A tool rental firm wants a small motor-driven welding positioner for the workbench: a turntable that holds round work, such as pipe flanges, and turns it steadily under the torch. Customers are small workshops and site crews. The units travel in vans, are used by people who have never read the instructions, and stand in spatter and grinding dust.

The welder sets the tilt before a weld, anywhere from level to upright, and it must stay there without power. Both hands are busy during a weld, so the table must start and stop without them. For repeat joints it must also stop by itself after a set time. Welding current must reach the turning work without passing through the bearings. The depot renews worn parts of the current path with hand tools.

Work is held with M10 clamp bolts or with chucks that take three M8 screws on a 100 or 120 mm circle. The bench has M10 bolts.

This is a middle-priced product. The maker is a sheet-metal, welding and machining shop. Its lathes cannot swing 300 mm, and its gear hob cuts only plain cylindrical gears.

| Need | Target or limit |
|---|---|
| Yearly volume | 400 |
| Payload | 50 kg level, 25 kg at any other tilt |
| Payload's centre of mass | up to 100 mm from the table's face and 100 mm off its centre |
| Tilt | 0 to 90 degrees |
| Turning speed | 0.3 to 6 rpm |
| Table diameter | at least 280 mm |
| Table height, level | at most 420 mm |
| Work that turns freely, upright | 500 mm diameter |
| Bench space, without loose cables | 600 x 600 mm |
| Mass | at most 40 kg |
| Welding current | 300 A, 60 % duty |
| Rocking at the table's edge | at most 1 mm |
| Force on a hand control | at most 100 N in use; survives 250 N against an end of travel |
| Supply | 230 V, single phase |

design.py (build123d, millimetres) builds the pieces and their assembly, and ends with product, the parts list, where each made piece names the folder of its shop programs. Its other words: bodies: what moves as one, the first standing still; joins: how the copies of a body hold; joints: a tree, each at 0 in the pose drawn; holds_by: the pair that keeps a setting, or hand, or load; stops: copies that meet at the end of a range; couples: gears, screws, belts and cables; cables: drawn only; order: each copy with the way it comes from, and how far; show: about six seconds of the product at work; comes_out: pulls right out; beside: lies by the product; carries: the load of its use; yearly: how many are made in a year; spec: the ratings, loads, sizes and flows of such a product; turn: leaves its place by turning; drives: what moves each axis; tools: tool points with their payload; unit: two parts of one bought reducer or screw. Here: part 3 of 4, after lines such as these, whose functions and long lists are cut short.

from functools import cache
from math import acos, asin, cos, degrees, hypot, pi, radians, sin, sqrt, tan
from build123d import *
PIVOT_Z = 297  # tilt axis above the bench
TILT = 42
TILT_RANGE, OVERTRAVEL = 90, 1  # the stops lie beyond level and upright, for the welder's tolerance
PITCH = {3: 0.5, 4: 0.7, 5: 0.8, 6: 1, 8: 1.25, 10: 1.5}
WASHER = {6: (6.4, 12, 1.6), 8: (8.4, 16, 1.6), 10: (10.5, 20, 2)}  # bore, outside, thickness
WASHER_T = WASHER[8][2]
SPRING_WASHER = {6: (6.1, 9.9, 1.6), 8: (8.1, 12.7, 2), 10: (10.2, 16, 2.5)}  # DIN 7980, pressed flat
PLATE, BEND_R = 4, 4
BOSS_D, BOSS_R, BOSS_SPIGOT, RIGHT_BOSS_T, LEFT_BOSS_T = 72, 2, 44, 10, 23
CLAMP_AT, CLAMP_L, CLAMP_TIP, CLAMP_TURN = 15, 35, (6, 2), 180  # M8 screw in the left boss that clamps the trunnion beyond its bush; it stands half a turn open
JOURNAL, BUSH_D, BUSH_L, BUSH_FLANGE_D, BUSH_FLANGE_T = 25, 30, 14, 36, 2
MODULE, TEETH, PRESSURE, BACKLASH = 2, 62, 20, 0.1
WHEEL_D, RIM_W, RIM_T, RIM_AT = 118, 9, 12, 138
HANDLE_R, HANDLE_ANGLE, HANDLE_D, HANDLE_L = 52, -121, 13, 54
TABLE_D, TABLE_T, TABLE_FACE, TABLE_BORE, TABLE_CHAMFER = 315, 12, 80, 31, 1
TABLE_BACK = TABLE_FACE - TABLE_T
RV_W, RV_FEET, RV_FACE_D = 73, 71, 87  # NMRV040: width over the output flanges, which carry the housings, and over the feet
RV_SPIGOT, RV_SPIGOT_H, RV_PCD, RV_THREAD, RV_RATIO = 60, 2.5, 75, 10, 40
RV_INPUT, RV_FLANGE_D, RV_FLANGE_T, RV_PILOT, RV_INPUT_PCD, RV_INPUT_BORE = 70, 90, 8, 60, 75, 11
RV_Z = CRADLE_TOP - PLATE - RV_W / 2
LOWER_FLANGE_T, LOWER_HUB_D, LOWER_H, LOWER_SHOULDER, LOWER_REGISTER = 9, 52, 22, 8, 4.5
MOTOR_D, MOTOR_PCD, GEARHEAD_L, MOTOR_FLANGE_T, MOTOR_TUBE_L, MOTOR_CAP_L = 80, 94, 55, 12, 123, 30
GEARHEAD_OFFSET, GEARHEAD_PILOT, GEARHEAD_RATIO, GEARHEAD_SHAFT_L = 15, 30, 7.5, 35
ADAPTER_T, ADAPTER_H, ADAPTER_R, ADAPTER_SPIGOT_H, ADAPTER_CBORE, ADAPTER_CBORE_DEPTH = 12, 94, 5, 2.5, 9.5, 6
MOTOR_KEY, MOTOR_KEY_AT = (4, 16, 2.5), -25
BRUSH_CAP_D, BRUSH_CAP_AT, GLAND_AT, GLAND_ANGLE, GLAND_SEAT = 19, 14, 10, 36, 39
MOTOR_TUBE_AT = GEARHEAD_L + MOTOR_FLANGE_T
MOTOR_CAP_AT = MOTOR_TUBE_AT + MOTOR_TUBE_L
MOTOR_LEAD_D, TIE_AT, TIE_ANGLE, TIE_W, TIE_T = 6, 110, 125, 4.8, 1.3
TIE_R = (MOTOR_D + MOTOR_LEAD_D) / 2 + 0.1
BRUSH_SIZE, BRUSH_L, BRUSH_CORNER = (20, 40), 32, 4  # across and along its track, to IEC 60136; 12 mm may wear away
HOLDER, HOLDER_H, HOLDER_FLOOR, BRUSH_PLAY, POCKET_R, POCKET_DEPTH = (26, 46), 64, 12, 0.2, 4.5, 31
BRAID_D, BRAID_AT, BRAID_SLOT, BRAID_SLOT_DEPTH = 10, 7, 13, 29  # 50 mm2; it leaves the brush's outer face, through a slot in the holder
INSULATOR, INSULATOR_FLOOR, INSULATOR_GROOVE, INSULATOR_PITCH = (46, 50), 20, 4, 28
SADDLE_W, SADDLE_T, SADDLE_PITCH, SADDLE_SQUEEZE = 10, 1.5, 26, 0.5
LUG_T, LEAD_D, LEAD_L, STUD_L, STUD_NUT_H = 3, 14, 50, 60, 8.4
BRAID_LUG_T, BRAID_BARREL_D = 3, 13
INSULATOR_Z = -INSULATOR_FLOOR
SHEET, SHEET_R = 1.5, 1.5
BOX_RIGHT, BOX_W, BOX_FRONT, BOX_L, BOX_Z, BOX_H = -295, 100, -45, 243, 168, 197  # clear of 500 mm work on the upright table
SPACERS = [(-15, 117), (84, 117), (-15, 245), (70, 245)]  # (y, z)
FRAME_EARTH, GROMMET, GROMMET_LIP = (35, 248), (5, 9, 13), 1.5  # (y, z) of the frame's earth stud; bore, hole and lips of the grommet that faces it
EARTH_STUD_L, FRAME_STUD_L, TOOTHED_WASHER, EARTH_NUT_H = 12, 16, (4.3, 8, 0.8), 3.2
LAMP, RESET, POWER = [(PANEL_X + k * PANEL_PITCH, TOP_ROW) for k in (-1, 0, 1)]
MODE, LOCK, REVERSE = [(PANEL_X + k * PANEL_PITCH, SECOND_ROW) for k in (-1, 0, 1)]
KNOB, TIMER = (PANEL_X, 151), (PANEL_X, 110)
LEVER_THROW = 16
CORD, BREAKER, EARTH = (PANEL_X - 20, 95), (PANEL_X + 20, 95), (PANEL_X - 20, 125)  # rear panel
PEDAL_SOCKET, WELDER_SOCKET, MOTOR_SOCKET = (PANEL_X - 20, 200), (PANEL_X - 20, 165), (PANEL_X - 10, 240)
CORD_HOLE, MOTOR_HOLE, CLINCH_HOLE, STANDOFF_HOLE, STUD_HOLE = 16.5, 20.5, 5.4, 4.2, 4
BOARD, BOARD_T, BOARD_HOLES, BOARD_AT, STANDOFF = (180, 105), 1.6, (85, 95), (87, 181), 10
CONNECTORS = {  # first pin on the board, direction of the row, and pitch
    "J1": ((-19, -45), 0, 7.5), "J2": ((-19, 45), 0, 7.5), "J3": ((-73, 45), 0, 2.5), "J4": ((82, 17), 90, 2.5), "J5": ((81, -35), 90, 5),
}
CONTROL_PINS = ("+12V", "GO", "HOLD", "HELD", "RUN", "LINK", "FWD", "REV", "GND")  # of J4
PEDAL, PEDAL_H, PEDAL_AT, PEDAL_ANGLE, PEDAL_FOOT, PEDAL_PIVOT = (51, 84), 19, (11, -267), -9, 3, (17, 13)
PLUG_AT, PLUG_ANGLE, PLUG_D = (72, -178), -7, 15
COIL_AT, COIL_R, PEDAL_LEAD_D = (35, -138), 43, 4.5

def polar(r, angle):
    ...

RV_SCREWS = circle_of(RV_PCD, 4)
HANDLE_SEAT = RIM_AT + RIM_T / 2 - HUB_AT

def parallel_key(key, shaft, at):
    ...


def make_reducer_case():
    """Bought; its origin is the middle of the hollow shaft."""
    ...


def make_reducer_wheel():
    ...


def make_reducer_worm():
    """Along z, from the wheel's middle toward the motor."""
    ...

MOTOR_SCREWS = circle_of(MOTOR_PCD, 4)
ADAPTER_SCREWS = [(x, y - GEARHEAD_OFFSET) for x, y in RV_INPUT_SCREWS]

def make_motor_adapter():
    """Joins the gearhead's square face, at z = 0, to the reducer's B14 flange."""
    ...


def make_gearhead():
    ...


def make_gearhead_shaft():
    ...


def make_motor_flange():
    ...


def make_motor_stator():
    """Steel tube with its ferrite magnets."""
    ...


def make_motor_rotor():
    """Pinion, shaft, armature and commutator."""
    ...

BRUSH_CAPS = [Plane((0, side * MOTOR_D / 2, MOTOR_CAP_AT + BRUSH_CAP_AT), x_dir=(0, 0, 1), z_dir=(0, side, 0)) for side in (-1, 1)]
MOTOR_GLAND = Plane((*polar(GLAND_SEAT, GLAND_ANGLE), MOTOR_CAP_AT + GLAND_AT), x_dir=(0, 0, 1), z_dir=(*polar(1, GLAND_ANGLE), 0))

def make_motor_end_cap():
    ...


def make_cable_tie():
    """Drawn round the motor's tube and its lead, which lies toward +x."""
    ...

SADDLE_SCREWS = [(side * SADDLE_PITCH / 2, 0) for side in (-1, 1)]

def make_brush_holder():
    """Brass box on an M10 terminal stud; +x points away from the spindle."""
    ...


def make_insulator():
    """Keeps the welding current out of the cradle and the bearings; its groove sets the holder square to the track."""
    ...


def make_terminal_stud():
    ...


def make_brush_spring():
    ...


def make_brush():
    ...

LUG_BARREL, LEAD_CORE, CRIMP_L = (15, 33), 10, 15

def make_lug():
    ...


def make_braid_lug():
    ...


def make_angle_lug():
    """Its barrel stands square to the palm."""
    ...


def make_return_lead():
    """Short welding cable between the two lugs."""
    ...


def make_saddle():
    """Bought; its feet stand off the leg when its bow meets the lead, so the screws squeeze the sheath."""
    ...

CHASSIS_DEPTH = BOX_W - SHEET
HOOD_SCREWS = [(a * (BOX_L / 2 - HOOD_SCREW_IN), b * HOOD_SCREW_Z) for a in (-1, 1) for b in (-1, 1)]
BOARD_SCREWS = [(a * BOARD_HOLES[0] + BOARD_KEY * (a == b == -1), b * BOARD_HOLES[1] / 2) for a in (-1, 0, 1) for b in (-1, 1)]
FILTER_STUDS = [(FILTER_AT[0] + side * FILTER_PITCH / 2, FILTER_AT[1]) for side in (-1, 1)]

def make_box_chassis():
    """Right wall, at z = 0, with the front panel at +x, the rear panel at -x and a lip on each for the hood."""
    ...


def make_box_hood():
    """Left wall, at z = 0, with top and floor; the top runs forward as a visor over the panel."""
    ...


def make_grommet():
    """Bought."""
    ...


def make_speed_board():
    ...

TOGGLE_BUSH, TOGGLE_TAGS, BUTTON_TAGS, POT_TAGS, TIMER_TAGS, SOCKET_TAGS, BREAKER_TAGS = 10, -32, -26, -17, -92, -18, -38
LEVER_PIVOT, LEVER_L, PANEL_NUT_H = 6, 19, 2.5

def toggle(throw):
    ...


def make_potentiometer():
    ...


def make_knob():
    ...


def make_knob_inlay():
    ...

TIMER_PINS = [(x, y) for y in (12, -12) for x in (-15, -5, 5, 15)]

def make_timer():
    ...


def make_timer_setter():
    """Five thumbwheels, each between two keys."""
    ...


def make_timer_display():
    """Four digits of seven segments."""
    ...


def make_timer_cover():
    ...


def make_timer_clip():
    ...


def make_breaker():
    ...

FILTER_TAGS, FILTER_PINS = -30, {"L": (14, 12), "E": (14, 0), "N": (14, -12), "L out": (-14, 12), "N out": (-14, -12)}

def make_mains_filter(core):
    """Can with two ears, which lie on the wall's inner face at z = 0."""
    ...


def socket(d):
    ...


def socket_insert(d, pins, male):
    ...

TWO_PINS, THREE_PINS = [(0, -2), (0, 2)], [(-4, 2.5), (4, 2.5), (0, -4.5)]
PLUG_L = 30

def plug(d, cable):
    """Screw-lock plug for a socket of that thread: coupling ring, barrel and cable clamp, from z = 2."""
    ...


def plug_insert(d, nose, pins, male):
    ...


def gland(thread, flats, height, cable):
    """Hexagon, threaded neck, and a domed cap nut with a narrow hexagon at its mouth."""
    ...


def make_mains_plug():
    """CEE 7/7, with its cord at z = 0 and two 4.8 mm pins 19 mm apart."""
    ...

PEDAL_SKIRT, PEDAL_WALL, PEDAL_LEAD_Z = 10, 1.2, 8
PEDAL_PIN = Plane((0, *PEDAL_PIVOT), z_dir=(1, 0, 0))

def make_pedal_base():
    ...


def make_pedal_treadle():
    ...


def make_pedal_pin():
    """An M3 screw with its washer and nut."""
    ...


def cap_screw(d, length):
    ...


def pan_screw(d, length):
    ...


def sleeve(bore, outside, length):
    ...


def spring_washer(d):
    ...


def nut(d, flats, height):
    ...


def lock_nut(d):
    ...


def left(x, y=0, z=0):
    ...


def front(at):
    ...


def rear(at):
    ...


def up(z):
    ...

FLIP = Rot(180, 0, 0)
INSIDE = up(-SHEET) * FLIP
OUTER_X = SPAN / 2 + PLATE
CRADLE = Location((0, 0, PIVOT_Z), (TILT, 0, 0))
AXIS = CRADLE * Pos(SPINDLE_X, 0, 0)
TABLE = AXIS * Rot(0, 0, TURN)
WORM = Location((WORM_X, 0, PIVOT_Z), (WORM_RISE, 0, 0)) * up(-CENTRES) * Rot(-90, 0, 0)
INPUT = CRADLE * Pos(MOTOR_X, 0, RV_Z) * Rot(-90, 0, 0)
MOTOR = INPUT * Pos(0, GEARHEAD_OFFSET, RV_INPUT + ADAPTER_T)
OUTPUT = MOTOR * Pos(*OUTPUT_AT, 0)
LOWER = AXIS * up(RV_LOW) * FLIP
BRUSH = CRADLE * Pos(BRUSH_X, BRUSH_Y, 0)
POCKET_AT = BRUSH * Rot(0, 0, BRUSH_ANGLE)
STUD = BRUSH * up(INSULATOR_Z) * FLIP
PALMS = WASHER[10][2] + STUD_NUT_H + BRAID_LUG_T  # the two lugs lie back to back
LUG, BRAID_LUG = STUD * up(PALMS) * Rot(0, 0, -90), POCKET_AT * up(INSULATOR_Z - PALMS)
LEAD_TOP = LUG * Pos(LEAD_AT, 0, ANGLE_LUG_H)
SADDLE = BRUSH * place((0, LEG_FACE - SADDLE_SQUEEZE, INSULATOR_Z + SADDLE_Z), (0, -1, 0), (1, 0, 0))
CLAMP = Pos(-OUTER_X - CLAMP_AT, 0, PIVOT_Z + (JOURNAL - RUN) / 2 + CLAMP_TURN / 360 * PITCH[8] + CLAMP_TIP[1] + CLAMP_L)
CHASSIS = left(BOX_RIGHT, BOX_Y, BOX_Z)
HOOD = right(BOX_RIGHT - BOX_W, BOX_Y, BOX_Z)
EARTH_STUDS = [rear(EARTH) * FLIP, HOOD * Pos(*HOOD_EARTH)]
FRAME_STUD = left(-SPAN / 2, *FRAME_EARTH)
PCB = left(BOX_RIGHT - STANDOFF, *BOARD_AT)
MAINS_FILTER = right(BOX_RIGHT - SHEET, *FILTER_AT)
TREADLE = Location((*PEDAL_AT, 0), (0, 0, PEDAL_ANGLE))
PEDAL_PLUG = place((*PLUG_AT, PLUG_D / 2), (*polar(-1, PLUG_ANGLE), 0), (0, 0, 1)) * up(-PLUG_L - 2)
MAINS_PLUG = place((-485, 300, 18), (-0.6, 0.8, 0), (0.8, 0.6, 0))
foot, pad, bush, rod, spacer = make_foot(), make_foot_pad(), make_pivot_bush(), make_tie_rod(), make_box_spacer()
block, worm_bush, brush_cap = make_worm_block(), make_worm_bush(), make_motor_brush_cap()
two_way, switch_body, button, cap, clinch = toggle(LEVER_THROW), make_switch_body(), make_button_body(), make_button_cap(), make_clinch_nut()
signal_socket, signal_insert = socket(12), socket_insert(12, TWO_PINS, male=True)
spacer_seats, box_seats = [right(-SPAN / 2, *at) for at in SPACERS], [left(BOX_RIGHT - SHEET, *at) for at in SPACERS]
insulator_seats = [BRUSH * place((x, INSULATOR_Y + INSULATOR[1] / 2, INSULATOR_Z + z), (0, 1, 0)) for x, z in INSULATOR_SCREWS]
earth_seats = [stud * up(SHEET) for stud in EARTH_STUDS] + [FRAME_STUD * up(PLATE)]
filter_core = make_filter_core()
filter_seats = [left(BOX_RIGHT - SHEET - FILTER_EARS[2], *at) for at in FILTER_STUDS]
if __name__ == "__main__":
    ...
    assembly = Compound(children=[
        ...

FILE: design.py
        *[LOWER * Pos(*at, LOWER_FLANGE_T) * cap_screw(6, 16) for at in RV_SCREWS],  # Lower housing screw
        AXIS * up(RV_Z) * make_reducer_case(),  # Reducer case-1
        TABLE * up(RV_Z) * make_reducer_wheel(),  # Reducer wheel-1
        INPUT * make_reducer_worm(),  # Reducer worm-1
        MOTOR * make_motor_adapter(),  # Motor adapter-1
        *[MOTOR * Pos(*at, -ADAPTER_CBORE_DEPTH) * cap_screw(5, 20) for at in ADAPTER_SCREWS],  # Adapter screw
        *[MOTOR * Pos(*at, -ADAPTER_T - RV_FLANGE_T) * FLIP * lock_nut(5) for at in ADAPTER_SCREWS],  # Adapter nut
        MOTOR * make_gearhead(),  # Gearhead-1
        OUTPUT * make_gearhead_shaft(),  # Gearhead shaft-1
        OUTPUT * parallel_key(MOTOR_KEY, RV_INPUT_BORE, MOTOR_KEY_AT),  # Motor key-1
        MOTOR * make_motor_flange(),  # Motor flange-1
        MOTOR * make_motor_stator(),  # Motor stator-1
        MOTOR * make_motor_rotor(),  # Motor rotor-1
        MOTOR * make_motor_end_cap(),  # Motor end cap-1
        *[MOTOR * seat.location * brush_cap for seat in BRUSH_CAPS],  # Motor brush cap
        MOTOR * MOTOR_GLAND.location * gland(12, 16, 20, 6),  # Motor gland-1
        MOTOR * up(TIE_AT) * Rot(0, 0, TIE_ANGLE) * make_cable_tie(),  # Cable tie-1
        *[MOTOR * Pos(*at, MOTOR_TUBE_AT) * cap_screw(5, 75) for at in MOTOR_SCREWS],  # Motor screw
        BRUSH * up(INSULATOR_Z) * make_insulator(),  # Insulator-1
        *[seat * sleeve(*WASHER[6]) for seat in spacer_seats + box_seats + insulator_seats],  # Washer M6
        *[seat * up(WASHER_T) * cap_screw(6, 65) for seat in insulator_seats],  # Insulator screw
        *[seat * up(-INSULATOR[1] - PLATE) * FLIP * lock_nut(6) for seat in insulator_seats],  # Insulator nut
        POCKET_AT * make_brush_holder(),  # Brush holder-1
        POCKET_AT * up(HOLDER_FLOOR) * make_brush_spring(),  # Brush spring-1
        POCKET_AT * up(TABLE_BACK - BRUSH_L) * make_brush(),  # Brush-1
        BRAID_LUG * make_braid_lug(),  # Braid lug-1
        BRUSH * up(HOLDER_FLOOR - 1) * make_terminal_stud(),  # Terminal stud-1
        STUD * sleeve(*WASHER[10]),  # Stud washer-1
        STUD * up(WASHER[10][2]) * nut(10, 16, STUD_NUT_H),  # Stud nut-1
        LUG * up(LUG_T) * spring_washer(10),  # Spring washer M10-1
        LUG * up(LUG_T + SPRING_WASHER[10][2]) * nut(10, 16, STUD_NUT_H),  # Stud nut-2
        LUG * make_angle_lug(),  # Angle lug-1
        LEAD_TOP * make_return_lead(),  # Return lead-1
        LEAD_TOP * up(LEAD_L) * Rot(0, 90, 0) * Pos(-LUG_BARREL[1], 0, -LEAD_D / 2) * make_lug(),  # Lug-1
        SADDLE * make_saddle(),  # Saddle-1
        *[SADDLE * Pos(*at, SADDLE_T) * pan_screw(4, 12) for at in SADDLE_SCREWS],  # Saddle screw
        *[left(-OUTER_X, *at) * spacer for at in SPACERS],  # Box spacer
        *[seat * up(WASHER_T) * spring_washer(6) for seat in spacer_seats],  # Spring washer M6
        *[seat * up(WASHER_T + SPRING_WASHER[6][2]) * cap_screw(6, 16) for seat in spacer_seats],  # Spacer screw
        *[seat * up(WASHER_T) * cap_screw(6, 12) for seat in box_seats],  # Box screw
        CHASSIS * make_box_chassis(),  # Box chassis-1
        *[CHASSIS * Pos(*at, CHASSIS_DEPTH - SHEET) * FLIP * clinch for at in HOOD_SCREWS],  # Clinch nut
        HOOD * make_box_hood(),  # Box hood-1
        *[HOOD * Pos(*at, 0) * FLIP * pan_screw(4, 6) for at in HOOD_SCREWS],  # Hood screw
        *[PCB * Pos(*at, -STANDOFF) * sleeve(3, STANDOFF_HOLE, STANDOFF) for at in BOARD_SCREWS],  # Standoff
        PCB * make_speed_board(),  # Speed board-1
        *[PCB * Pos(*at, BOARD_T) * pan_screw(3, 6) for at in BOARD_SCREWS],  # Board screw
        front(POWER) * two_way,  # Power switch-1
        front(MODE) * Rot(0, 0, 180) * two_way,  # Mode switch-1
        front(REVERSE) * toggle(0),  # Reversing switch-1
        *[front(at) * switch_body for at in (POWER, MODE)],  # Switch body
        front(REVERSE) * switch_body,  # Reversing switch body-1
        front(LAMP) * button,  # Pilot lamp-1
        front(LAMP) * cap,  # Pilot lens-1
        front(RESET) * button,  # Reset button-1
        front(RESET) * cap,  # Reset cap-1
        front(LOCK) * button,  # Lock button-1
        front(LOCK) * cap,  # Lock cap-1
        *[seat * sleeve(12.2, 19, 0.8) for seat in (front(POWER), front(MODE), front(REVERSE))],  # Switch washer
        *[front(at) * up(0.8) * nut(12, 15, PANEL_NUT_H) for at in (POWER, MODE, REVERSE)],  # Panel nut
        *[front(at) * INSIDE * nut(12, 15, PANEL_NUT_H) for at in (LAMP, RESET, LOCK)],  # Panel nut
        *[seat * nut(12, 15, PANEL_NUT_H) for seat in (rear(BREAKER), rear(PEDAL_SOCKET) * INSIDE, rear(WELDER_SOCKET) * INSIDE)],  # Panel nut
        front(KNOB) * make_potentiometer(),  # Potentiometer-1
        front(KNOB) * nut(7, 10, 2),  # Potentiometer nut-1
        front(KNOB) * make_knob(),  # Knob-1
        front(KNOB) * make_knob_inlay(),  # Knob inlay-1
        front(TIMER) * make_timer(),  # Timer-1
        front(TIMER) * make_timer_display(),  # Timer display-1
        front(TIMER) * make_timer_setter(),  # Timer setter-1
        front(TIMER) * make_timer_cover(),  # Timer cover-1
        front(TIMER) * make_timer_clip(),  # Timer clip-1
        rear(BREAKER) * make_breaker(),  # Breaker-1
        rear(PEDAL_SOCKET) * signal_socket,  # Pedal socket-1
        rear(WELDER_SOCKET) * signal_socket,  # Welder socket-1
        *[rear(at) * signal_insert for at in (PEDAL_SOCKET, WELDER_SOCKET)],  # Socket insert
        rear(MOTOR_SOCKET) * socket(20),  # Motor socket-1
        rear(MOTOR_SOCKET) * socket_insert(20, THREE_PINS, male=False),  # Motor socket insert-1
        rear(MOTOR_SOCKET) * INSIDE * nut(20, 24, 4),  # Socket nut-1
        rear(MOTOR_SOCKET) * plug(20, MOTOR_LEAD_D + 0.5),  # Motor plug-1
        rear(MOTOR_SOCKET) * plug_insert(20, 6.8, THREE_PINS, male=True),  # Motor plug insert-1
        rear(CORD) * gland(16, 19, 25, 7),  # Cord gland-1
        rear(CORD) * INSIDE * nut(16, 20, 4),  # Gland nut-1
        *[stud * sleeve(0, 4, EARTH_STUD_L) for stud in EARTH_STUDS],  # Earth stud
        FRAME_STUD * sleeve(0, 4, FRAME_STUD_L),  # Frame earth stud-1
        *[seat * sleeve(*TOOTHED_WASHER) for seat in earth_seats + filter_seats],  # Toothed washer
        *[seat * up(TOOTHED_WASHER[2] + k * EARTH_NUT_H) * nut(4, 7, EARTH_NUT_H) for seat in earth_seats for k in (0, 1)],  # Earth nut
        left(BOX_RIGHT, *FRAME_EARTH) * make_grommet(),  # Grommet-1
        MAINS_FILTER * make_mains_filter(filter_core),  # Mains filter-1
        MAINS_FILTER * filter_core,  # Filter core-1
        *[left(BOX_RIGHT, *at) * sleeve(0, 4, EARTH_STUD_L) for at in FILTER_STUDS],  # Filter stud
        *[seat * up(TOOTHED_WASHER[2]) * nut(4, 7, EARTH_NUT_H) for seat in filter_seats],  # Filter nut
        MAINS_PLUG * make_mains_plug(),  # Mains plug-1
        TREADLE * make_pedal_base(),  # Pedal base-1
        TREADLE * make_pedal_treadle(),  # Pedal treadle-1
        TREADLE * PEDAL_PIN.location * make_pedal_pin(),  # Pedal pin-1
        PEDAL_PLUG * plug(12, PEDAL_LEAD_D + 0.5),  # Pedal plug-1
        PEDAL_PLUG * plug_insert(12, 13, TWO_PINS, male=False),  # Pedal plug insert-1
    ])


# ---------------------------------------------------------------- product


def spot(frame, x=0, y=0, z=0):
    return [round(v, 3) for v in (frame * Pos(x, y, z)).position]


def way(frame, x=0, y=0, z=1):
    return [round(v, 5) for v in ((frame * Pos(x, y, z)).position - frame.position)]


def copies(name, *numbers):
    """Copies 1 to n of a piece, or those from one number to another."""
    first, last = numbers if len(numbers) == 2 else (1, numbers[0])
    return [f"{name}-{k}" for k in range(first, last + 1)]


def one(*names):
    return [f"{name}-1" for name in names]


def made(name, material, finish, **more):
    return {name: {"folder": name.lower().replace(" ", "_"), "material": material, "finish": finish, **more}}


def bought(name, what, finish=None, material=None, grams=None, threads=None, **more):
    entry = {"bought": what, "finish": finish, "material": material, "grams": grams, "threads": threads, **more}
    return {name: {key: value for key, value in entry.items() if value}}


def thread(male, d, pitch, start, end):
    start, end = [[0, 0, v] if isinstance(v, (int, float)) else list(v) for v in (start, end)]
    return {"male": male, "d": d, "pitch": pitch, "from": start, "to": end}


def put(names, direction=None, travel=None, **more):
    return {"put": names, **({"from": direction, "travel": travel} if direction else {}), **more}


def frame_screws(first, last, direction):
    return [put(copies(name, first, last), direction, 40) for name in ("Washer M8", "Spring washer M8", "Frame screw")]


def over_lever(side, lean):
    """Way of a toggle switch (side 1) or its nut (side -1): off the bush, then along the lever."""
    return [[0, 12 * side, 0], [0, 18 * side, -side * lean * round(18 * tan(radians(LEVER_THROW)), 1)]]


def lead(d, colour, *points):
    return {"d": d, "finish": f"{colour} rubber" if d > 4 else f"{colour} plastic", "through": [list(point) for point in points]}


def end_at(frame, x, y, z, out=-1):
    """A terminal in the box, and the way in which a wire leaves it."""
    return spot(frame, x, y, z), way(frame, z=out)


def wire(colour, start, end, *via, d=1.8):
    return lead(d, colour, ("frame", *start), *[("frame", at, heading) for at, heading in via], ("frame", end[0], [-v for v in end[1]]))


def signal(colour, start, end, *via):
    return wire(colour, start, end, *via, d=1.4)


def toggle_tag(at, column, row):
    return end_at(front(at), 5 * column, 9 * row, TOGGLE_TAGS)


def button_tag(at, side):
    return end_at(front(at), 0, 3 * side, BUTTON_TAGS)


def timer_pin(number):
    return end_at(front(TIMER), *TIMER_PINS[number - 1], TIMER_TAGS)


def socket_pin(at, pin):
    return end_at(rear(at), *pin, SOCKET_TAGS)


def board_pin(connector, number):
    first, angle, pitch = CONNECTORS[connector]
    return end_at(PCB * Pos(*first), *polar((number - 1) * pitch, angle), BOARD_T + 1, 1)


def control(name):
    return board_pin("J4", CONTROL_PINS.index(name) + 1)


def filter_tag(name):
    return end_at(MAINS_FILTER, *FILTER_PINS[name], FILTER_TAGS)


def cord_core(x):
    return end_at(rear(CORD), x, 0, -8)


def round_motor(r, angle, along, heading):
    """A point of the motor's lead; heading is outward, round the motor and along it."""
    frame = MOTOR * Rot(0, 0, angle)
    return "cradle", spot(frame, r, 0, along), way(frame, *heading)


def round_brush(out, z, heading):
    """A point of the braid, outward from the brush's middle; heading is its rise in degrees."""
    along, rise = polar(1, heading)
    return ["cradle", spot(POCKET_AT, out, 0, z), way(POCKET_AT, along, 0, rise)]


def coil(angle):
    r = COIL_R - (angle + 48) / 360 * (PEDAL_LEAD_D + 0.5)
    x, y = polar(r, angle)
    return "frame", [round(COIL_AT[0] + x, 1), round(COIL_AT[1] + y, 1), PEDAL_LEAD_D / 2], [round(v, 3) for v in (*polar(1, angle + 90), 0)]


UP, DOWN, TO_RIGHT, TO_LEFT, TO_REAR, TO_FRONT = [0, 0, 1], [0, 0, -1], [1, 0, 0], [-1, 0, 0], [0, 1, 0], [0, -1, 0]
ABOVE, BELOW, BEHIND, ALONG_WORM = way(CRADLE), way(CRADLE, z=-1), way(MOTOR), way(WORM)
EARTH_TAG, HOOD_TAG = [end_at(stud, 0, 0, EARTH_STUD_L, 1) for stud in EARTH_STUDS]
FRAME_TAG = end_at(FRAME_STUD, 0, 0, FRAME_STUD_L, 1)
GLAND_Z, BRUSH_Z, SHEATH_END = MOTOR_CAP_AT + GLAND_AT, MOTOR_CAP_AT + BRUSH_CAP_AT, GLAND_SEAT - 13
BRAID_TOP, BRAID_LOW, BRAID_BOW = TABLE_BACK - BRUSH_L + BRAID_AT, INSULATOR_Z - PALMS + BRAID_BARREL_D / 2, 35
S235, BRONZE, PAINT, BLACK, ZINC, NICKEL, PLASTIC = "mild steel S235", "phosphor bronze", "black paint", "blackened steel", "zinc steel", "nickel", "black plastic"
GEAR_MOTOR = "permanent-magnet DC motor 220 V 120 W 1800 rpm, 80 mm frame, with spur gearbox 7.5:1 and 11 mm keyed shaft"
REDUCER = "worm reducer NMRV040 40:1, 63 B14 input, 18 mm hollow shaft, 73 mm over the output flanges, 45 N m"
THRUST_BEARING = "thrust ball bearing 51104, 20 x 35 x 10"
BRUSH_UNIT = "copper-graphite earthing brush 20 x 40 x 32, 300 A, with 150 mm of sleeved 50 mm2 braid and an M10 lug"
TOGGLE = "toggle switch, two-pole changeover, 250 V 15 A, 12 mm bush"
REVERSER = "toggle switch, two-pole, centre off, 250 V 15 A, 12 mm bush"
SIGNAL_SOCKET = "screw-lock socket GX12"
POWER_SOCKET = "all-plastic screw-lock socket M20, 2 female contacts and leading earth, 500 V 10 A"
POWER_PLUG = "all-plastic screw-lock plug M20, 2 poles and leading earth, 500 V 10 A"
TIMER_UNIT = "preset timer DH48S-1Z, 12 V DC, with cover and mounting clip"
FILTER_UNIT = "mains filter 250 V 3 A, 2 x 14 mH, 0.33 uF X2 with bleeder, 2 x 3.3 nF Y2"
PEDAL_UNIT = "foot switch TFS-201 type, momentary, 250 V 10 A"
PANEL_THREAD = [thread(True, 12, 0.75, TOGGLE_BUSH, -SHEET)]
BUTTON_THREAD = [thread(True, 12, 0.75, 0, -11)]
SOCKET_THREAD = [thread(True, 12, 0.75, 0, -12)]
REDUCER_THREADS = [thread(False, 6, 1, (x, y, side * RV_W / 2), (x, y, side * (RV_W / 2 - RV_THREAD))) for x, y in RV_SCREWS for side in (-1, 1)]
HANDLE_AT = polar(HANDLE_R, HANDLE_ANGLE)
MOTOR_PARTS = one("Gearhead", "Gearhead shaft", "Motor flange", "Motor stator", "Motor rotor", "Motor end cap") + copies("Motor brush cap", 2)
TILT_ENDS = [-TILT - OVERTRAVEL, TILT_RANGE - TILT + OVERTRAVEL]
CLAMP_OUT = round(360 * (BOSS_D - BUSH_D) / 2 / PITCH[8])
HANDWHEEL_RANGE = [-TEETH * end for end in TILT_ENDS[::-1]]

product = {
    "name": "Bench welding positioner, 50 kg",
    "yearly": 400,
    "pieces": {
        **made("Foot", S235, PAINT), **made("Foot pad", S235, PAINT), **made("Right upright", "steel S355MC", PAINT), **made("Left upright", "steel S355MC", PAINT),
        **made("Right boss", S235, PAINT), **made("Left boss", S235, PAINT), **made("Stop plate", S235, PAINT), **made("Pivot bush", BRONZE, "bronze"),
        **made("Tie rod", S235, BLACK), **made("Rating plate", "aluminium 5052-H32", "aluminium"),
        **made("Cradle", "steel S355MC", PAINT), **made("Right end plate", S235, PAINT), **made("Left end plate", S235, PAINT),
        **made("Right trunnion", "steel C45", BLACK), **made("Left trunnion", "steel C45", BLACK), **made("Dial", "aluminium 5052-H32", "white paint"),

        **made("Sector", "ductile iron", BLACK), **made("Worm shaft", "alloy steel 42CrMo4", BLACK), **made("Worm block", "steel C45", BLACK),
        **made("Worm bush", "cast iron", "steel"),
        **bought("Tooth wiper", "nylon strip brush 6 x 15, cut 26 long", PLASTIC, "PA6", 2),
        **made("Table", "steel C45", BLACK), **made("Spindle", "steel C45", BLACK),
        **made("Insulating disc", "FR4", "green plastic"), **made("Table sleeve", "FR4", "green plastic"),
        **made("Upper housing", S235, BLACK), **made("Lower housing", S235, BLACK), **made("Motor adapter", "aluminium 6061-T6", "aluminium"),
        **made("Brush holder", "brass C360", "brass"), **made("Insulator", "phenolic laminate", "#6b3a1e plastic"), **made("Brush spring", "spring steel", "steel"),
        **made("Box chassis", "steel DC01", PAINT), **made("Box hood", "steel DC01", PAINT), **made("Box spacer", S235, BLACK),
        **made("Speed board", "FR4", "green plastic"),
        **bought("Gearhead", GEAR_MOTOR, "aluminium", "aluminium", 750),
        **bought("Gearhead shaft", GEAR_MOTOR, "steel", "steel", 230),
        **bought("Motor flange", GEAR_MOTOR, "#cfd0cc paint", "aluminium", 190),
        **bought("Motor stator", GEAR_MOTOR, "#232325 paint", "steel", 1600),
        **bought("Motor rotor", GEAR_MOTOR, "copper", "steel", 1250),
        **bought("Motor end cap", GEAR_MOTOR, "#cfd0cc paint", "aluminium", 220, [thread(False, 12, 1.5, spot(MOTOR_GLAND.location), spot(MOTOR_GLAND.location, z=-8))]),
        **bought("Motor brush cap", GEAR_MOTOR, PLASTIC, "bakelite", 8),
        **bought("Motor gland", "brass cable gland M12 x 1.5", NICKEL, "brass", 14, [thread(True, 12, 1.5, 0, -8)]),
        **bought("Cable tie", "cable tie 4.8 x 300", PLASTIC, "PA6", 2),
        **bought("Reducer case", REDUCER, "#4a6fa5 paint", "aluminium", 1450, REDUCER_THREADS),
        **bought("Reducer wheel", REDUCER, "bronze", "bronze", 640),
        **bought("Reducer worm", REDUCER, "steel", "steel", 210),
        # both bearings are sealed, 2RS; balls and seals are left out
        **bought("Upper outer ring", "BEARING 6205"), **bought("Upper inner ring", "BEARING 6205"),
        **bought("Lower outer ring", "BEARING 6202"), **bought("Lower inner ring", "BEARING 6202"),
        **bought("Support ring", "support ring DIN 988 S 15 x 21 x 1.5", "steel", "spring steel", 2),
        **bought("Wave spring", "wave spring for a 35 mm bearing bore, 4.1 free, 107 N at 2 mm", "steel", "spring steel", 1, flexible=True),
        **bought("Thrust seat ring", THRUST_BEARING, "steel", "steel", 14), **bought("Thrust shaft ring", THRUST_BEARING, "steel", "steel", 24),
        **bought("Shim", "shim ring DIN 988 20 x 28 x 0.5", "steel", "steel", 1), **bought("Hollow dowel", "hollow dowel 10 h6 x 8.2 x 6", "steel", "steel", 1),
        **bought("Lip seal", "rotary shaft seal 32 x 52 x 5", "black rubber", "rubber NBR", 9),
        **bought("Spindle key", "parallel key DIN 6885 A 6 x 6 x 50", "steel", "steel", 14),
        **bought("Motor key", "parallel key DIN 6885 A 4 x 4 x 16", "steel", "steel", 2),
        **bought("Handwheel key", "parallel key DIN 6885 A 4 x 4 x 16", "steel", "steel", 2),
        **bought("Handwheel", "plated three-spoke handwheel, 12 mm keyed bore", "chrome", "cast iron", 440, [thread(False, 6, 1, (*HANDLE_AT, HANDLE_SEAT), (*HANDLE_AT, HANDLE_SEAT - RIM_T + 1))]),
        **bought("Handle", "plated taper handle, M6", "chrome", "steel", 50, [thread(True, 6, 1, 0, -9)]),
        **bought("Hub washer", "mudguard washer 5.3 x 20 x 1.5", ZINC, "steel", 3),
        **bought("Brush", BRUSH_UNIT, "#5a4036 plastic", "copper graphite", 130), **bought("Braid lug", "tubular cable lug 50 mm2 M10", "tin", "copper", 20),
        **bought("Lug", "tubular cable lug 50 mm2 M10", "tin", "copper", 24), **bought("Angle lug", "tubular cable lug 50 mm2 M10, angled 90 degrees", "tin", "copper", 26),
        **bought("Saddle", "two-hole saddle clamp for a 14 mm cable", PLASTIC, "PA6", 1), **bought("Saddle screw", "ISO7045 M4x12"),
        **bought("Spring washer M10", "spring washer DIN 7980 10", ZINC, "spring steel", 2),
        **bought("Return lead", "welding cable H01N2-D 50 mm2", "black rubber", "copper", 42),
        **bought("Power switch", TOGGLE, NICKEL, "brass", 12, PANEL_THREAD), **bought("Mode switch", TOGGLE, NICKEL, "brass", 12, PANEL_THREAD),
        **bought("Switch body", TOGGLE, PLASTIC, "bakelite", 16),
        **bought("Reversing switch", REVERSER, NICKEL, "brass", 12, PANEL_THREAD), **bought("Reversing switch body", REVERSER, PLASTIC, "bakelite", 16),
        **bought("Pilot lamp", "pilot lamp 12 V 0.2 W", PLASTIC, "PC", 5, BUTTON_THREAD), **bought("Pilot lens", "pilot lamp 12 V 0.2 W", "#f03c10 plastic", "PC", 1),
        **bought("Reset button", "push button, momentary, 3 A", PLASTIC, "PC", 5, BUTTON_THREAD), **bought("Reset cap", "push button, momentary, 3 A", "#2c6243 plastic", "PC", 1),
        **bought("Lock button", "push button, latching, 3 A", PLASTIC, "PC", 5, BUTTON_THREAD), **bought("Lock cap", "push button, latching, 3 A", "#f04818 plastic", "PC", 1),
        **bought("Switch washer", "panel washer 12.2 x 19 x 0.8", NICKEL, "brass", 1),
        **bought("Panel nut", "panel nut M12 x 0.75", NICKEL, "brass", 2, [thread(False, 12, 0.75, 0, PANEL_NUT_H)]),
        **bought("Potentiometer", "potentiometer 4k7 linear 1 W, insulated for mains, with plastic case and shaft", PLASTIC, "PBT-GF30", 9, [thread(True, 7, 0.75, 6, -SHEET)]),
        **bought("Potentiometer nut", "panel nut M7 x 0.75", ZINC, "steel", 1, [thread(False, 7, 0.75, 0, 2)]),
        **bought("Knob", "fluted knob for a 6 mm knurled shaft", PLASTIC, "bakelite", 10), **bought("Knob inlay", "fluted knob for a 6 mm knurled shaft", "aluminium", "aluminium", 1),
        **bought("Timer", TIMER_UNIT, "#8d8d89 plastic", "ABS", 150), **bought("Timer display", TIMER_UNIT, "#6a1c14 plastic", "PC", 1),
        **bought("Timer setter", TIMER_UNIT, PLASTIC, "ABS", 2), **bought("Timer cover", TIMER_UNIT, "clear", "PC", 11), **bought("Timer clip", "mounting clip for a 48 mm timer", PLASTIC, "PA6", 8),
        **bought("Breaker", "push-to-reset thermal fuse 250 V 3 A", PLASTIC, "bakelite", 18, [thread(True, 12, 0.75, 8, -SHEET)]),
        **bought("Pedal socket", SIGNAL_SOCKET, NICKEL, "zinc", 6, SOCKET_THREAD), **bought("Welder socket", SIGNAL_SOCKET, NICKEL, "zinc", 6, SOCKET_THREAD),
        **bought("Socket insert", SIGNAL_SOCKET, PLASTIC, "bakelite", 1.5), **bought("Motor socket insert", POWER_SOCKET, PLASTIC, "bakelite", 3),
        **bought("Motor socket", POWER_SOCKET, PLASTIC, "PA6", 4, [thread(True, 20, 1, 0, -12), thread(True, 20, 1, 1.5, 7)]),
        **bought("Socket nut", "panel nut M20 x 1", PLASTIC, "PA6", 1, [thread(False, 20, 1, 0, 4)]),
        **bought("Motor plug", POWER_PLUG, PLASTIC, "PA6", 10, [thread(False, 20, 1, 2, 7)]), **bought("Motor plug insert", POWER_PLUG, PLASTIC, "bakelite", 4),
        **bought("Pedal plug", "screw-lock plug GX12", NICKEL, "zinc", 12), **bought("Pedal plug insert", "screw-lock plug GX12", PLASTIC, "bakelite", 2),
        **bought("Cord gland", "cable gland M16 x 1.5 with cord clamp", PLASTIC, "PA6", 8, [thread(True, 16, 1.5, 0, -8)]),
        **bought("Gland nut", "gland locknut M16 x 1.5", PLASTIC, "PA6", 2, [thread(False, 16, 1.5, 0, 4)]),
        **bought("Mains plug", "mains plug CEE 7/7, 250 V 16 A, moulded on its cord", PLASTIC, "PVC", 45),
        **bought("Pedal base", PEDAL_UNIT, "#1d1d1f plastic", "ABS", 85), **bought("Pedal treadle", PEDAL_UNIT, "#1d1d1f plastic", "ABS", 15), **bought("Pedal pin", PEDAL_UNIT, ZINC, "steel", 4),
        **bought("Tilt clamp screw", "socket screw M8 x 35 with a brass tip", BLACK, "steel", 20, [thread(True, 8, PITCH[8], 0, -CLAMP_L)]),
        **bought("Spring washer M8", "spring washer DIN 7980 8", BLACK, "spring steel", 1), **bought("Spring washer M6", "spring washer DIN 7980 6", BLACK, "spring steel", 0.6),
        **bought("Frame screw", "ISO4762 M8x18", BLACK), **bought("Dial screw", "ISO4762 M8x16", ZINC),
        **bought("Right trunnion screw", "ISO4762 M6x20", BLACK), **bought("Left trunnion screw", "ISO4762 M6x14", BLACK), **bought("Sector screw", "ISO4762 M8x20", BLACK),
        **bought("Stop pin", "ISO2338 16x32"), **bought("Hub screw", "ISO4762 M5x16", BLACK), **bought("Table screw", "ISO4762 M6x14", BLACK), **bought("Spindle nut", "ISO10511 M14x1.5"),
        **bought("Upper housing screw", "ISO4762 M6x20", BLACK), **bought("Lower housing screw", "ISO4762 M6x16", BLACK),
        **bought("Adapter screw", "ISO4762 M5x20", BLACK), **bought("Adapter nut", "ISO7040 M5"),
        **bought("Motor screw", "ISO4762 M5x75", BLACK), **bought("Insulator screw", "ISO4762 M6x65", BLACK), **bought("Insulator nut", "ISO7040 M6"),
        **bought("Terminal stud", "ROD M10x60", "brass", "brass"), **bought("Stud washer", "ISO7089 M10", "brass", "brass"), **bought("Stud nut", "ISO4032 M10", "brass", "brass"),
        **bought("Spacer screw", "ISO4762 M6x16", BLACK), **bought("Box screw", "ISO4762 M6x12", BLACK),
        **bought("Washer M8", "ISO7089 M8"), **bought("Washer M6", "ISO7089 M6"), **bought("Clinch nut", "CLINCH M4"), **bought("Hood screw", "ISO7045 M4x6"),
        **bought("Standoff", "STANDOFF M3x10"), **bought("Board screw", "ISO7045 M3x6"),
        **bought("Earth stud", "STUD M4x12"), **bought("Earth nut", "ISO4032 M4"), **bought("Toothed washer", "toothed lock washer DIN 6797 A 4.3", ZINC, "steel", 0.2),
        **bought("Frame earth stud", "STUD M4x16"), **bought("Grommet", "grommet 5 x 9 for 1.5 mm sheet", "black rubber", "rubber NBR", 0.4),
        **bought("Mains filter", FILTER_UNIT, "tin", "steel", 35), **bought("Filter core", FILTER_UNIT, PLASTIC, "bakelite", 55),
        **bought("Filter stud", "STUD M4x12"), **bought("Filter nut", "ISO4032 M4"),
    },
    "bodies": {
        "frame": copies("Foot", 2),
        "cradle": one(
            "Cradle", "Right end plate", "Left end plate", "Stop pin", "Right trunnion", "Left trunnion", "Sector", "Dial", "Dial screw", "Upper housing", "Upper outer ring",
            "Lip seal", "Lower housing", "Wave spring", "Lower outer ring", "Reducer case", "Motor adapter", "Gearhead", "Motor flange", "Motor stator", "Motor end cap",
            "Motor gland", "Cable tie", "Insulator", "Brush holder", "Braid lug", "Terminal stud", "Brush spring", "Brush", "Stud washer", "Spring washer M10",
            "Angle lug", "Return lead", "Lug", "Saddle",
        )
        + [c for name in ("Right trunnion screw", "Left trunnion screw", "Upper housing screw", "Lower housing screw", "Adapter screw", "Adapter nut", "Motor screw") for c in copies(name, 4)]
        + [c for name in ("Motor brush cap", "Insulator screw", "Insulator nut", "Stud nut", "Saddle screw") for c in copies(name, 2)]
        + copies("Sector screw", 3) + copies("Washer M8", 9, 12) + ["Spring washer M8-9"] + copies("Washer M6", 9, 10),
        "table": one("Table", "Spindle", "Spindle key", "Upper inner ring", "Support ring", "Lower inner ring", "Reducer wheel", "Spindle nut", "Insulating disc") + copies("Table sleeve", 4) + copies("Table screw", 4),
        "handwheel": one("Worm shaft", "Handwheel key", "Handwheel", "Handle", "Hub washer", "Hub screw", "Shim") + copies("Thrust shaft ring", 2),
        "clamp": one("Tilt clamp screw"),
        "input": one("Reducer worm", "Gearhead shaft", "Motor key"),
        "rotor": one("Motor rotor"),
    },
    # The screws in table, sector, handwheel, dial and drive are also set with thread locker
    "joins": [
        *[[f"Foot pad-{k + 1}", f"Foot-{k // 2 + 1}", "weld"] for k in range(4)],  # all welds are MAG fillets
        ["Right upright-1", "Foot-1", "weld"], ["Left upright-1", "Foot-2", "weld"],
        ["Right boss-1", "Right upright-1", "weld"], ["Left boss-1", "Left upright-1", "weld"], ["Stop plate-1", "Right upright-1", "weld"],
        ["Right end plate-1", "Cradle-1", "weld"], ["Left end plate-1", "Cradle-1", "weld"], ["Stop pin-1", "Sector-1", "press"],
        ["Pivot bush-1", "Right boss-1", "press"], ["Pivot bush-2", "Left boss-1", "press"],
        ["Worm bush-1", "Worm block-1", "press"], ["Worm bush-2", "Worm block-2", "press"],
        ["Rating plate-1", "Right upright-1", "glue"], ["Tooth wiper-1", "Worm block-1", "glue"], ["Tooth wiper-2", "Worm block-2", "glue"],
        ["Upper outer ring-1", "Upper housing-1", "press"], ["Lip seal-1", "Upper housing-1", "press"],
        ["Upper inner ring-1", "Spindle-1", "press"], ["Lower inner ring-1", "Spindle-1", "press"],
        ["Angle lug-1", "Return lead-1", "crimp"], ["Lug-1", "Return lead-1", "crimp"], ["Saddle-1", "Return lead-1", "clamp"],
        *[[c, "Box chassis-1", "press"] for c in copies("Clinch nut", 4) + copies("Standoff", 6) + copies("Filter stud", 2) + one("Earth stud")], ["Earth stud-2", "Box hood-1", "press"],
        ["Frame earth stud-1", "Left upright-1", "press"],
        ["Knob-1", "Potentiometer-1", "press"], ["Timer clip-1", "Timer-1", "clamp"], ["Cable tie-1", "Motor stator-1", "tie"],
    ],
    "joints": [
        {"name": "tilt", "type": "hinge", "on": "frame", "moves": "cradle", "at": [0, 0, PIVOT_Z], "axis": [1, 0, 0], "range": TILT_ENDS, "holds_by": one("Tilt clamp screw", "Left trunnion")},
        {"name": "clamp", "type": "screw", "on": "frame", "moves": "clamp", "at": spot(CLAMP), "axis": UP, "pitch": PITCH[8], "range": [-CLAMP_TURN, CLAMP_OUT], "comes_out": True},
        {"name": "turn", "type": "hinge", "on": "cradle", "moves": "table", "at": spot(AXIS), "axis": ABOVE},
        {"name": "handwheel", "type": "hinge", "on": "frame", "moves": "handwheel", "at": spot(WORM), "axis": ALONG_WORM, "range": HANDWHEEL_RANGE},
        {"name": "input", "type": "hinge", "on": "cradle", "moves": "input", "at": spot(INPUT), "axis": BEHIND},
        {"name": "rotor", "type": "hinge", "on": "cradle", "moves": "rotor", "at": spot(MOTOR, z=MOTOR_TUBE_AT), "axis": BEHIND},
    ],
    "stops": [{"joint": "tilt", "at": at, "between": ["Stop pin-1", "Stop plate-1"]} for at in TILT_ENDS]
    + [{"joint": "clamp", "at": -CLAMP_TURN, "between": one("Tilt clamp screw", "Left trunnion")}],
    "couples": [
        {"follows": "tilt", "drive": "handwheel", "ratio": -1 / TEETH, "between": ["Sector-1", "Worm shaft-1"]},
        {"follows": "input", "drive": "turn", "ratio": RV_RATIO, "between": ["Reducer worm-1", "Reducer wheel-1"], "unit": True},
        {"follows": "rotor", "drive": "input", "ratio": GEARHEAD_RATIO, "between": ["Motor rotor-1", "Gearhead shaft-1"], "unit": True},
    ],
    "drives": [{"joint": "turn", "by": ["Motor stator-1", "Motor rotor-1"], "rated": 40, "peak": 60, "speed": 36, "brake": False}],
    "tools": [{"on": "Table-1", "at": spot(AXIS, z=TABLE_FACE), "payload_kg": 50}],
    "carries": [{"on": ["Table-1"], "newtons": 490}],
    "beside": one("Pedal base", "Pedal treadle", "Pedal pin", "Pedal plug", "Pedal plug insert", "Mains plug"),
    # Rails: 230 V AC 1 A from the cord, through the 3 A breaker, the mains filter and the power switch to J1 of the speed board, with its T2A fuse and varistor.
    #   325 V DC from the board's inrush limiter and bridge, chopped to 7 to 205 V, 0.5 A at most. The regulator has a 12 V module of its own.
    #   12 V DC 0.42 A, isolated, from the board's second module at J4, for logic, relays, timer and pilot lamp.
    # Motor: run relay, bridge, chopper, direction relays and shunt, J2, motor socket, three-core lead. No brake, encoder or fan.
    #   The board regulates the armature's voltage, adds the winding's drop, limits the current and ramps every start. Speed potentiometer: J3.
    #   Its tags stand above the shaft, so the left one, seen from the knob, is the clockwise end; it goes to pin 3, the reference, and clockwise is faster.
    # Reversing switch: 12 V to FWD or REV on J4. Moving it stops the chopper; the relays change over without current, 2 s later.
    # Mode switch at FOOT: the pedal gives 12 V to GO, and the table turns while it is held.
    # Mode switch at AUTO: the reset button starts, at HOLD, or a press of the pedal, which earths GO; RUN then feeds the timer from HELD, and holds itself through the timer's break contact.
    #   The timer's end, the pedal's next press, any of the three toggles or a power cut stops the table until button or pedal is pressed again.
    #   The board's logic takes no start from the pedal for 2 s after the timer's end, so that a late stop doesn't start the table.
    # Lock button: RUN to LINK on J4, which closes the welder relay at J5 and the welder socket.
    # Earth: cord to the chassis stud, and from there to the filter, the hood's stud, the frame's stud and the motor's end cap. Each stud has a bare spot and a toothed washer.
    #   Tie rods and worm blocks are screwed to bare seats on the uprights, which bonds the right side frame and the tilt gear.
    #   The box spacers have bare seats at both ends too, because the frame's earth wire crosses the gap beside them in the open.
    # Welding current, 300 A: table, brush, braid, shrouded stud, clamped return lead; the welder's cable is bolted to that lead's free lug.
    "cables": [
        # Mains cord and the wiring in the box
        # The cord is 2 m long, and the wires end in ring terminals, tags and plugs that are left out
        lead(7, "black", ("frame", spot(MAINS_PLUG), way(MAINS_PLUG, z=-1)), ("frame", [-445, 255, 35], [0.5, -0.2, 1]), ("frame", [-400, 252, 92], [1, 0, 0.2]),
             ("frame", spot(rear(CORD), z=26), TO_FRONT), ("frame", spot(rear(CORD), z=-8), TO_FRONT)),
        wire("brown", cord_core(-2), end_at(rear(BREAKER), 0, -8, BREAKER_TAGS)),
        wire("brown", end_at(rear(BREAKER), 0, 8, BREAKER_TAGS), filter_tag("L"), ([-335, 151, 104], TO_LEFT), ([-343, 142, 105], TO_FRONT)),
        wire("blue", cord_core(2), filter_tag("N")),
        wire("brown", filter_tag("L out"), toggle_tag(POWER, 1, 0), ([-340, 106, 122], UP), ([-343, 90, 165], [0, -1, 0.6])),
        wire("blue", filter_tag("N out"), toggle_tag(POWER, -1, 0), ([-345, 106, 104], UP), ([-347, 90, 165], [0, -1, 0.6])),
        wire("green", cord_core(0), EARTH_TAG),
        wire("green", EARTH_TAG, filter_tag("E"), ([-362, 150, 106], [0.2, -1, -0.6])),
        wire("green", EARTH_TAG, HOOD_TAG, ([-350, 150, 145], TO_FRONT), ([-350, 95, 110], DOWN), ([-355, 125, 85], TO_REAR)),
        wire("green", EARTH_TAG, FRAME_TAG, ([-370, 140, 190], [0, -0.3, 1]), ([-345, 80, 250], [0.3, -1, 0]), ([BOX_RIGHT - 10, *FRAME_EARTH], TO_RIGHT)),
        wire("green", EARTH_TAG, socket_pin(MOTOR_SOCKET, THREE_PINS[2]), ([-352, 160, 180], UP)),
        wire("brown", toggle_tag(POWER, 1, -1), board_pin("J1", 1), ([-340, 60, 175], [0, 1, -0.9])),
        wire("blue", toggle_tag(POWER, -1, -1), board_pin("J1", 2), ([-344, 56, 175], [0, 1, -0.9])),
        *[wire(colour, board_pin("J2", k + 1), socket_pin(MOTOR_SOCKET, THREE_PINS[k])) for k, colour in enumerate(("black", "red"))],
        *[wire("yellow", end_at(front(KNOB), 5 * k, 7, POT_TAGS), board_pin("J3", 2 - k), ([-358 - 2 * k, 100, 200], [0, 1, 0.5])) for k in (-1, 0, 1)],
        signal("orange", control("+12V"), toggle_tag(REVERSE, 1, 0)),
        signal("orange", toggle_tag(REVERSE, 1, 0), button_tag(RESET, -1), ([-332, 4, 210], [-0.6, 0, 1])),
        signal("orange", button_tag(RESET, -1), button_tag(LAMP, 1), ([-358, -4, 232], TO_LEFT)),
        signal("orange", button_tag(LAMP, 1), toggle_tag(MODE, 1, 1), ([-367, 4, 215], DOWN)),
        signal("grey", control("GND"), button_tag(LAMP, -1), ([-350, 10, 230], TO_LEFT)),
        signal("grey", button_tag(LAMP, -1), toggle_tag(MODE, 1, -1), ([-362, 10, 204], DOWN)),
        signal("grey", toggle_tag(MODE, 1, -1), timer_pin(2), ([-362, 60, 160], [0, 0.6, -1])),
        *[signal("violet", toggle_tag(REVERSE, 1, row), control(name)) for row, name in ((-1, "FWD"), (1, "REV"))],
        signal("white", toggle_tag(MODE, 1, 0), socket_pin(PEDAL_SOCKET, TWO_PINS[1])),
        signal("white", socket_pin(PEDAL_SOCKET, TWO_PINS[0]), control("GO"), ([-362, 60, 208], TO_FRONT)),
        signal("white", button_tag(RESET, 1), toggle_tag(MODE, -1, -1), ([-362, 16, 210], [-0.5, 0, -1])),
        signal("white", timer_pin(5), toggle_tag(MODE, -1, -1), ([-377, 62, 150], [0, -0.5, 1])),
        signal("white", toggle_tag(MODE, -1, 0), control("HOLD"), ([-350, 12, 198], TO_RIGHT)),
        signal("white", control("HELD"), timer_pin(7), ([-350, 62, 165], [0, 0.5, -1])),
        signal("white", timer_pin(7), timer_pin(8)),
        *[signal("white", button_tag(LOCK, side), control(name)) for side, name in ((-1, "RUN"), (1, "LINK"))],
        *[signal("red", board_pin("J5", k), socket_pin(WELDER_SOCKET, pin)) for k, pin in enumerate(TWO_PINS, 1)],
        # Motor lead: 700 mm hang free from plug to tie, of which the upright table takes 455; its three cores; the brush's braid, in a slack loop
        lead(MOTOR_LEAD_D, "black", ("frame", spot(rear(MOTOR_SOCKET), z=8), TO_REAR), ("frame", spot(rear(MOTOR_SOCKET), z=PLUG_L + 4), TO_REAR),
             ("frame", [-375, 266, 200], [-0.3, 0.2, -1]), ("frame", [-403, 292, 150], [-0.6, 0.8, 0]), ("frame", [-410, 325, 195], [0.4, 0.3, 1]),
             ("frame", [-330, 318, 240], [1, -0.3, 0.2]), ("frame", [-100, 274, 290], [0.6, -0.7, 0.5]),
             round_motor(TIE_R + 28, TIE_ANGLE, TIE_AT - 32, (-1, 0, 0)), *[round_motor(TIE_R, TIE_ANGLE, TIE_AT + z, (0, 0, 1)) for z in (-4, 4)],
             round_motor(46, TIE_ANGLE, GLAND_Z - 40, (0, 0, 1)), round_motor(60, 96, GLAND_Z, (0.7, -1, 0)),
             round_motor(82, 54, GLAND_Z, (0, -1, 0)), round_motor(GLAND_SEAT + 22, GLAND_ANGLE, GLAND_Z, (-1, 0, 0)), round_motor(SHEATH_END, GLAND_ANGLE, GLAND_Z, (-1, 0, 0))),
        lead(1.8, "red", round_motor(SHEATH_END, GLAND_ANGLE + 3, GLAND_Z, (-0.5, 1, 0)), round_motor(22, 81, BRUSH_Z, (0, 1, 0))),
        lead(1.8, "black", round_motor(SHEATH_END, GLAND_ANGLE - 3, GLAND_Z, (-0.5, -1, 0)), *[round_motor(22, angle, BRUSH_Z, (0, -1, 0)) for angle in (0, -40, -81)]),
        lead(1.8, "green", round_motor(SHEATH_END, GLAND_ANGLE, GLAND_Z + 1.5, (-1, 0, 0.5)), round_motor(20, GLAND_ANGLE, MOTOR_CAP_AT + MOTOR_CAP_L - 8.5, (0, 0, 1))),
        {"d": BRAID_D, "finish": "black rubber", "through": [
            round_brush(BRUSH_SIZE[0] / 2, BRAID_TOP, 0), round_brush(HOLDER[0] / 2 + 4, BRAID_TOP, 0), round_brush(LUG_BARREL[1] + BRAID_BOW, (BRAID_TOP + BRAID_LOW) / 2, -90),
            round_brush(LUG_BARREL[1] + 2, BRAID_LOW, 180), round_brush(LUG_BARREL[1] - 14, BRAID_LOW, 180),
        ]},
        lead(PEDAL_LEAD_D, "black", ("frame", spot(TREADLE, 0, PEDAL[1] / 2 - 3, PEDAL_LEAD_Z), way(TREADLE, 0, 1, 0)), ("frame", [30, -200, 4], [0.65, 0.75, -0.05]),
             *[coil(angle) for angle in range(-48, 1300, 60)], ("frame", [42, -170, PLUG_D / 2], [0.85, -0.5, 0]),
             ("frame", spot(PEDAL_PLUG, z=PLUG_L + 2), way(PEDAL_PLUG, z=-1)), ("frame", spot(PEDAL_PLUG, z=8), way(PEDAL_PLUG, z=-1))),
    ],
    "order": [
        put(["Foot-2"]), put(copies("Foot pad", 3, 4), DOWN, 10), put(one("Left upright"), UP, 10), put(one("Left boss"), TO_LEFT, 20),
        put(["Pivot bush-2"], TO_RIGHT, 20),
        put(one("Frame earth stud"), TO_RIGHT, 20), *[put([name], TO_LEFT, 15) for name in ("Toothed washer-3", "Earth nut-5", "Earth nut-6")],
        put(copies("Box spacer", 4), TO_LEFT, 10), put(copies("Washer M6", 4), TO_RIGHT, 10), put(copies("Spring washer M6", 4), TO_RIGHT, 10), put(copies("Spacer screw", 4), TO_RIGHT, 25),
        put(copies("Tie rod", 2), TO_RIGHT, 10), *frame_screws(7, 8, TO_LEFT),
        {"group": "drive", "steps": [
            put(one("Reducer case", "Reducer wheel", "Reducer worm")), put(one("Motor adapter"), BEHIND, 10),
            *[put([f"Adapter nut-{k}"], way(MOTOR, *polar(1, 90 * k - 45), 0), 30) for k in range(1, 5)], put(copies("Adapter screw", 4), BEHIND, 25),
            {"group": "gear motor", "steps": [put(MOTOR_PARTS), put(one("Motor key"), TO_RIGHT, 50)]},
            put(["@gear motor"], BEHIND, 45), put(copies("Motor screw", 4), BEHIND, 80), put(one("Motor gland"), way(MOTOR * MOTOR_GLAND.location), 15),
        ]},
        {"group": "upper bearing", "steps": [put(one("Upper housing")), put(one("Upper outer ring", "Upper inner ring"), ABOVE, 25), put(one("Lip seal"), ABOVE, 10)]},
        {"group": "spindle", "steps": [put(one("Spindle")), put(["@upper bearing"], BELOW, 145), put(one("Spindle key"), way(TABLE, 1, 0, 0), 60)]},
        {"group": "return lead", "steps": [put(one("Return lead")), put(one("Angle lug"), ABOVE, 20), put(one("Lug"), BELOW, 20)]},
        {"group": "sector", "steps": [put(one("Sector")), put(one("Stop pin"), TO_RIGHT, 30)]},
        {"group": "head", "steps": [
            put(one("Cradle")), put(one("Right end plate"), TO_RIGHT, 15), put(one("Left end plate"), TO_LEFT, 15),
            put(one("Right trunnion"), TO_RIGHT, 15), put(copies("Right trunnion screw", 4), TO_RIGHT, 25),
            put(one("Left trunnion"), TO_LEFT, 15), put(copies("Left trunnion screw", 4), TO_LEFT, 25),
            put(["@sector"], TO_RIGHT, 60), *[put(names, path=[[-30, 0, 0], way(CRADLE, 0, 0, -90)]) for names in (copies("Washer M8", 9, 11), copies("Sector screw", 3))],
            put(["@drive"], BELOW, 100), put(["@spindle"], ABOVE, 145), put(copies("Upper housing screw", 4), ABOVE, 60),
            put(one("Lower housing"), BELOW, 45), put(copies("Lower housing screw", 4), BELOW, 25), put(one("Support ring", "Wave spring"), BELOW, 40),
            put(one("Lower outer ring", "Lower inner ring"), BELOW, 40), put(one("Spindle nut"), BELOW, 30),
            put(one("Insulator"), BEHIND, 20), put(copies("Washer M6", 9, 10), BEHIND, 10), put(copies("Insulator screw", 2), BEHIND, 70),
            put(copies("Insulator nut", 2), way(MOTOR, z=-1), 12),
            put(one("Brush holder"), ABOVE, 70), put(one("Terminal stud"), BELOW, 70), put(one("Stud washer"), BELOW, 60), put(["Stud nut-1"], BELOW, 60),
            put(one("Brush spring"), ABOVE, 60), put(one("Brush"), ABOVE, 35), put(one("Braid lug"), BELOW, 55), put(["@return lead"], BELOW, 45),
            put(one("Spring washer M10"), BELOW, 40), put(["Stud nut-2"], BELOW, 40), put(one("Saddle"), way(SADDLE), 15), put(copies("Saddle screw", 2), way(SADDLE), 15),
        ]},
        put(["@head"], TO_RIGHT, 40),
        {"group": "right frame", "steps": [
            put(["Foot-1"]), put(copies("Foot pad", 2), DOWN, 10), put(one("Right upright"), UP, 10), put(one("Right boss"), TO_RIGHT, 20),
            put(one("Stop plate"), TO_LEFT, 10), put(["Pivot bush-1"], TO_LEFT, 20), put(one("Rating plate"), TO_RIGHT, 25),
        ]},
        put(["@right frame"], TO_RIGHT, 40), *frame_screws(1, 2, TO_RIGHT), put(one("Tilt clamp screw"), UP, 30),
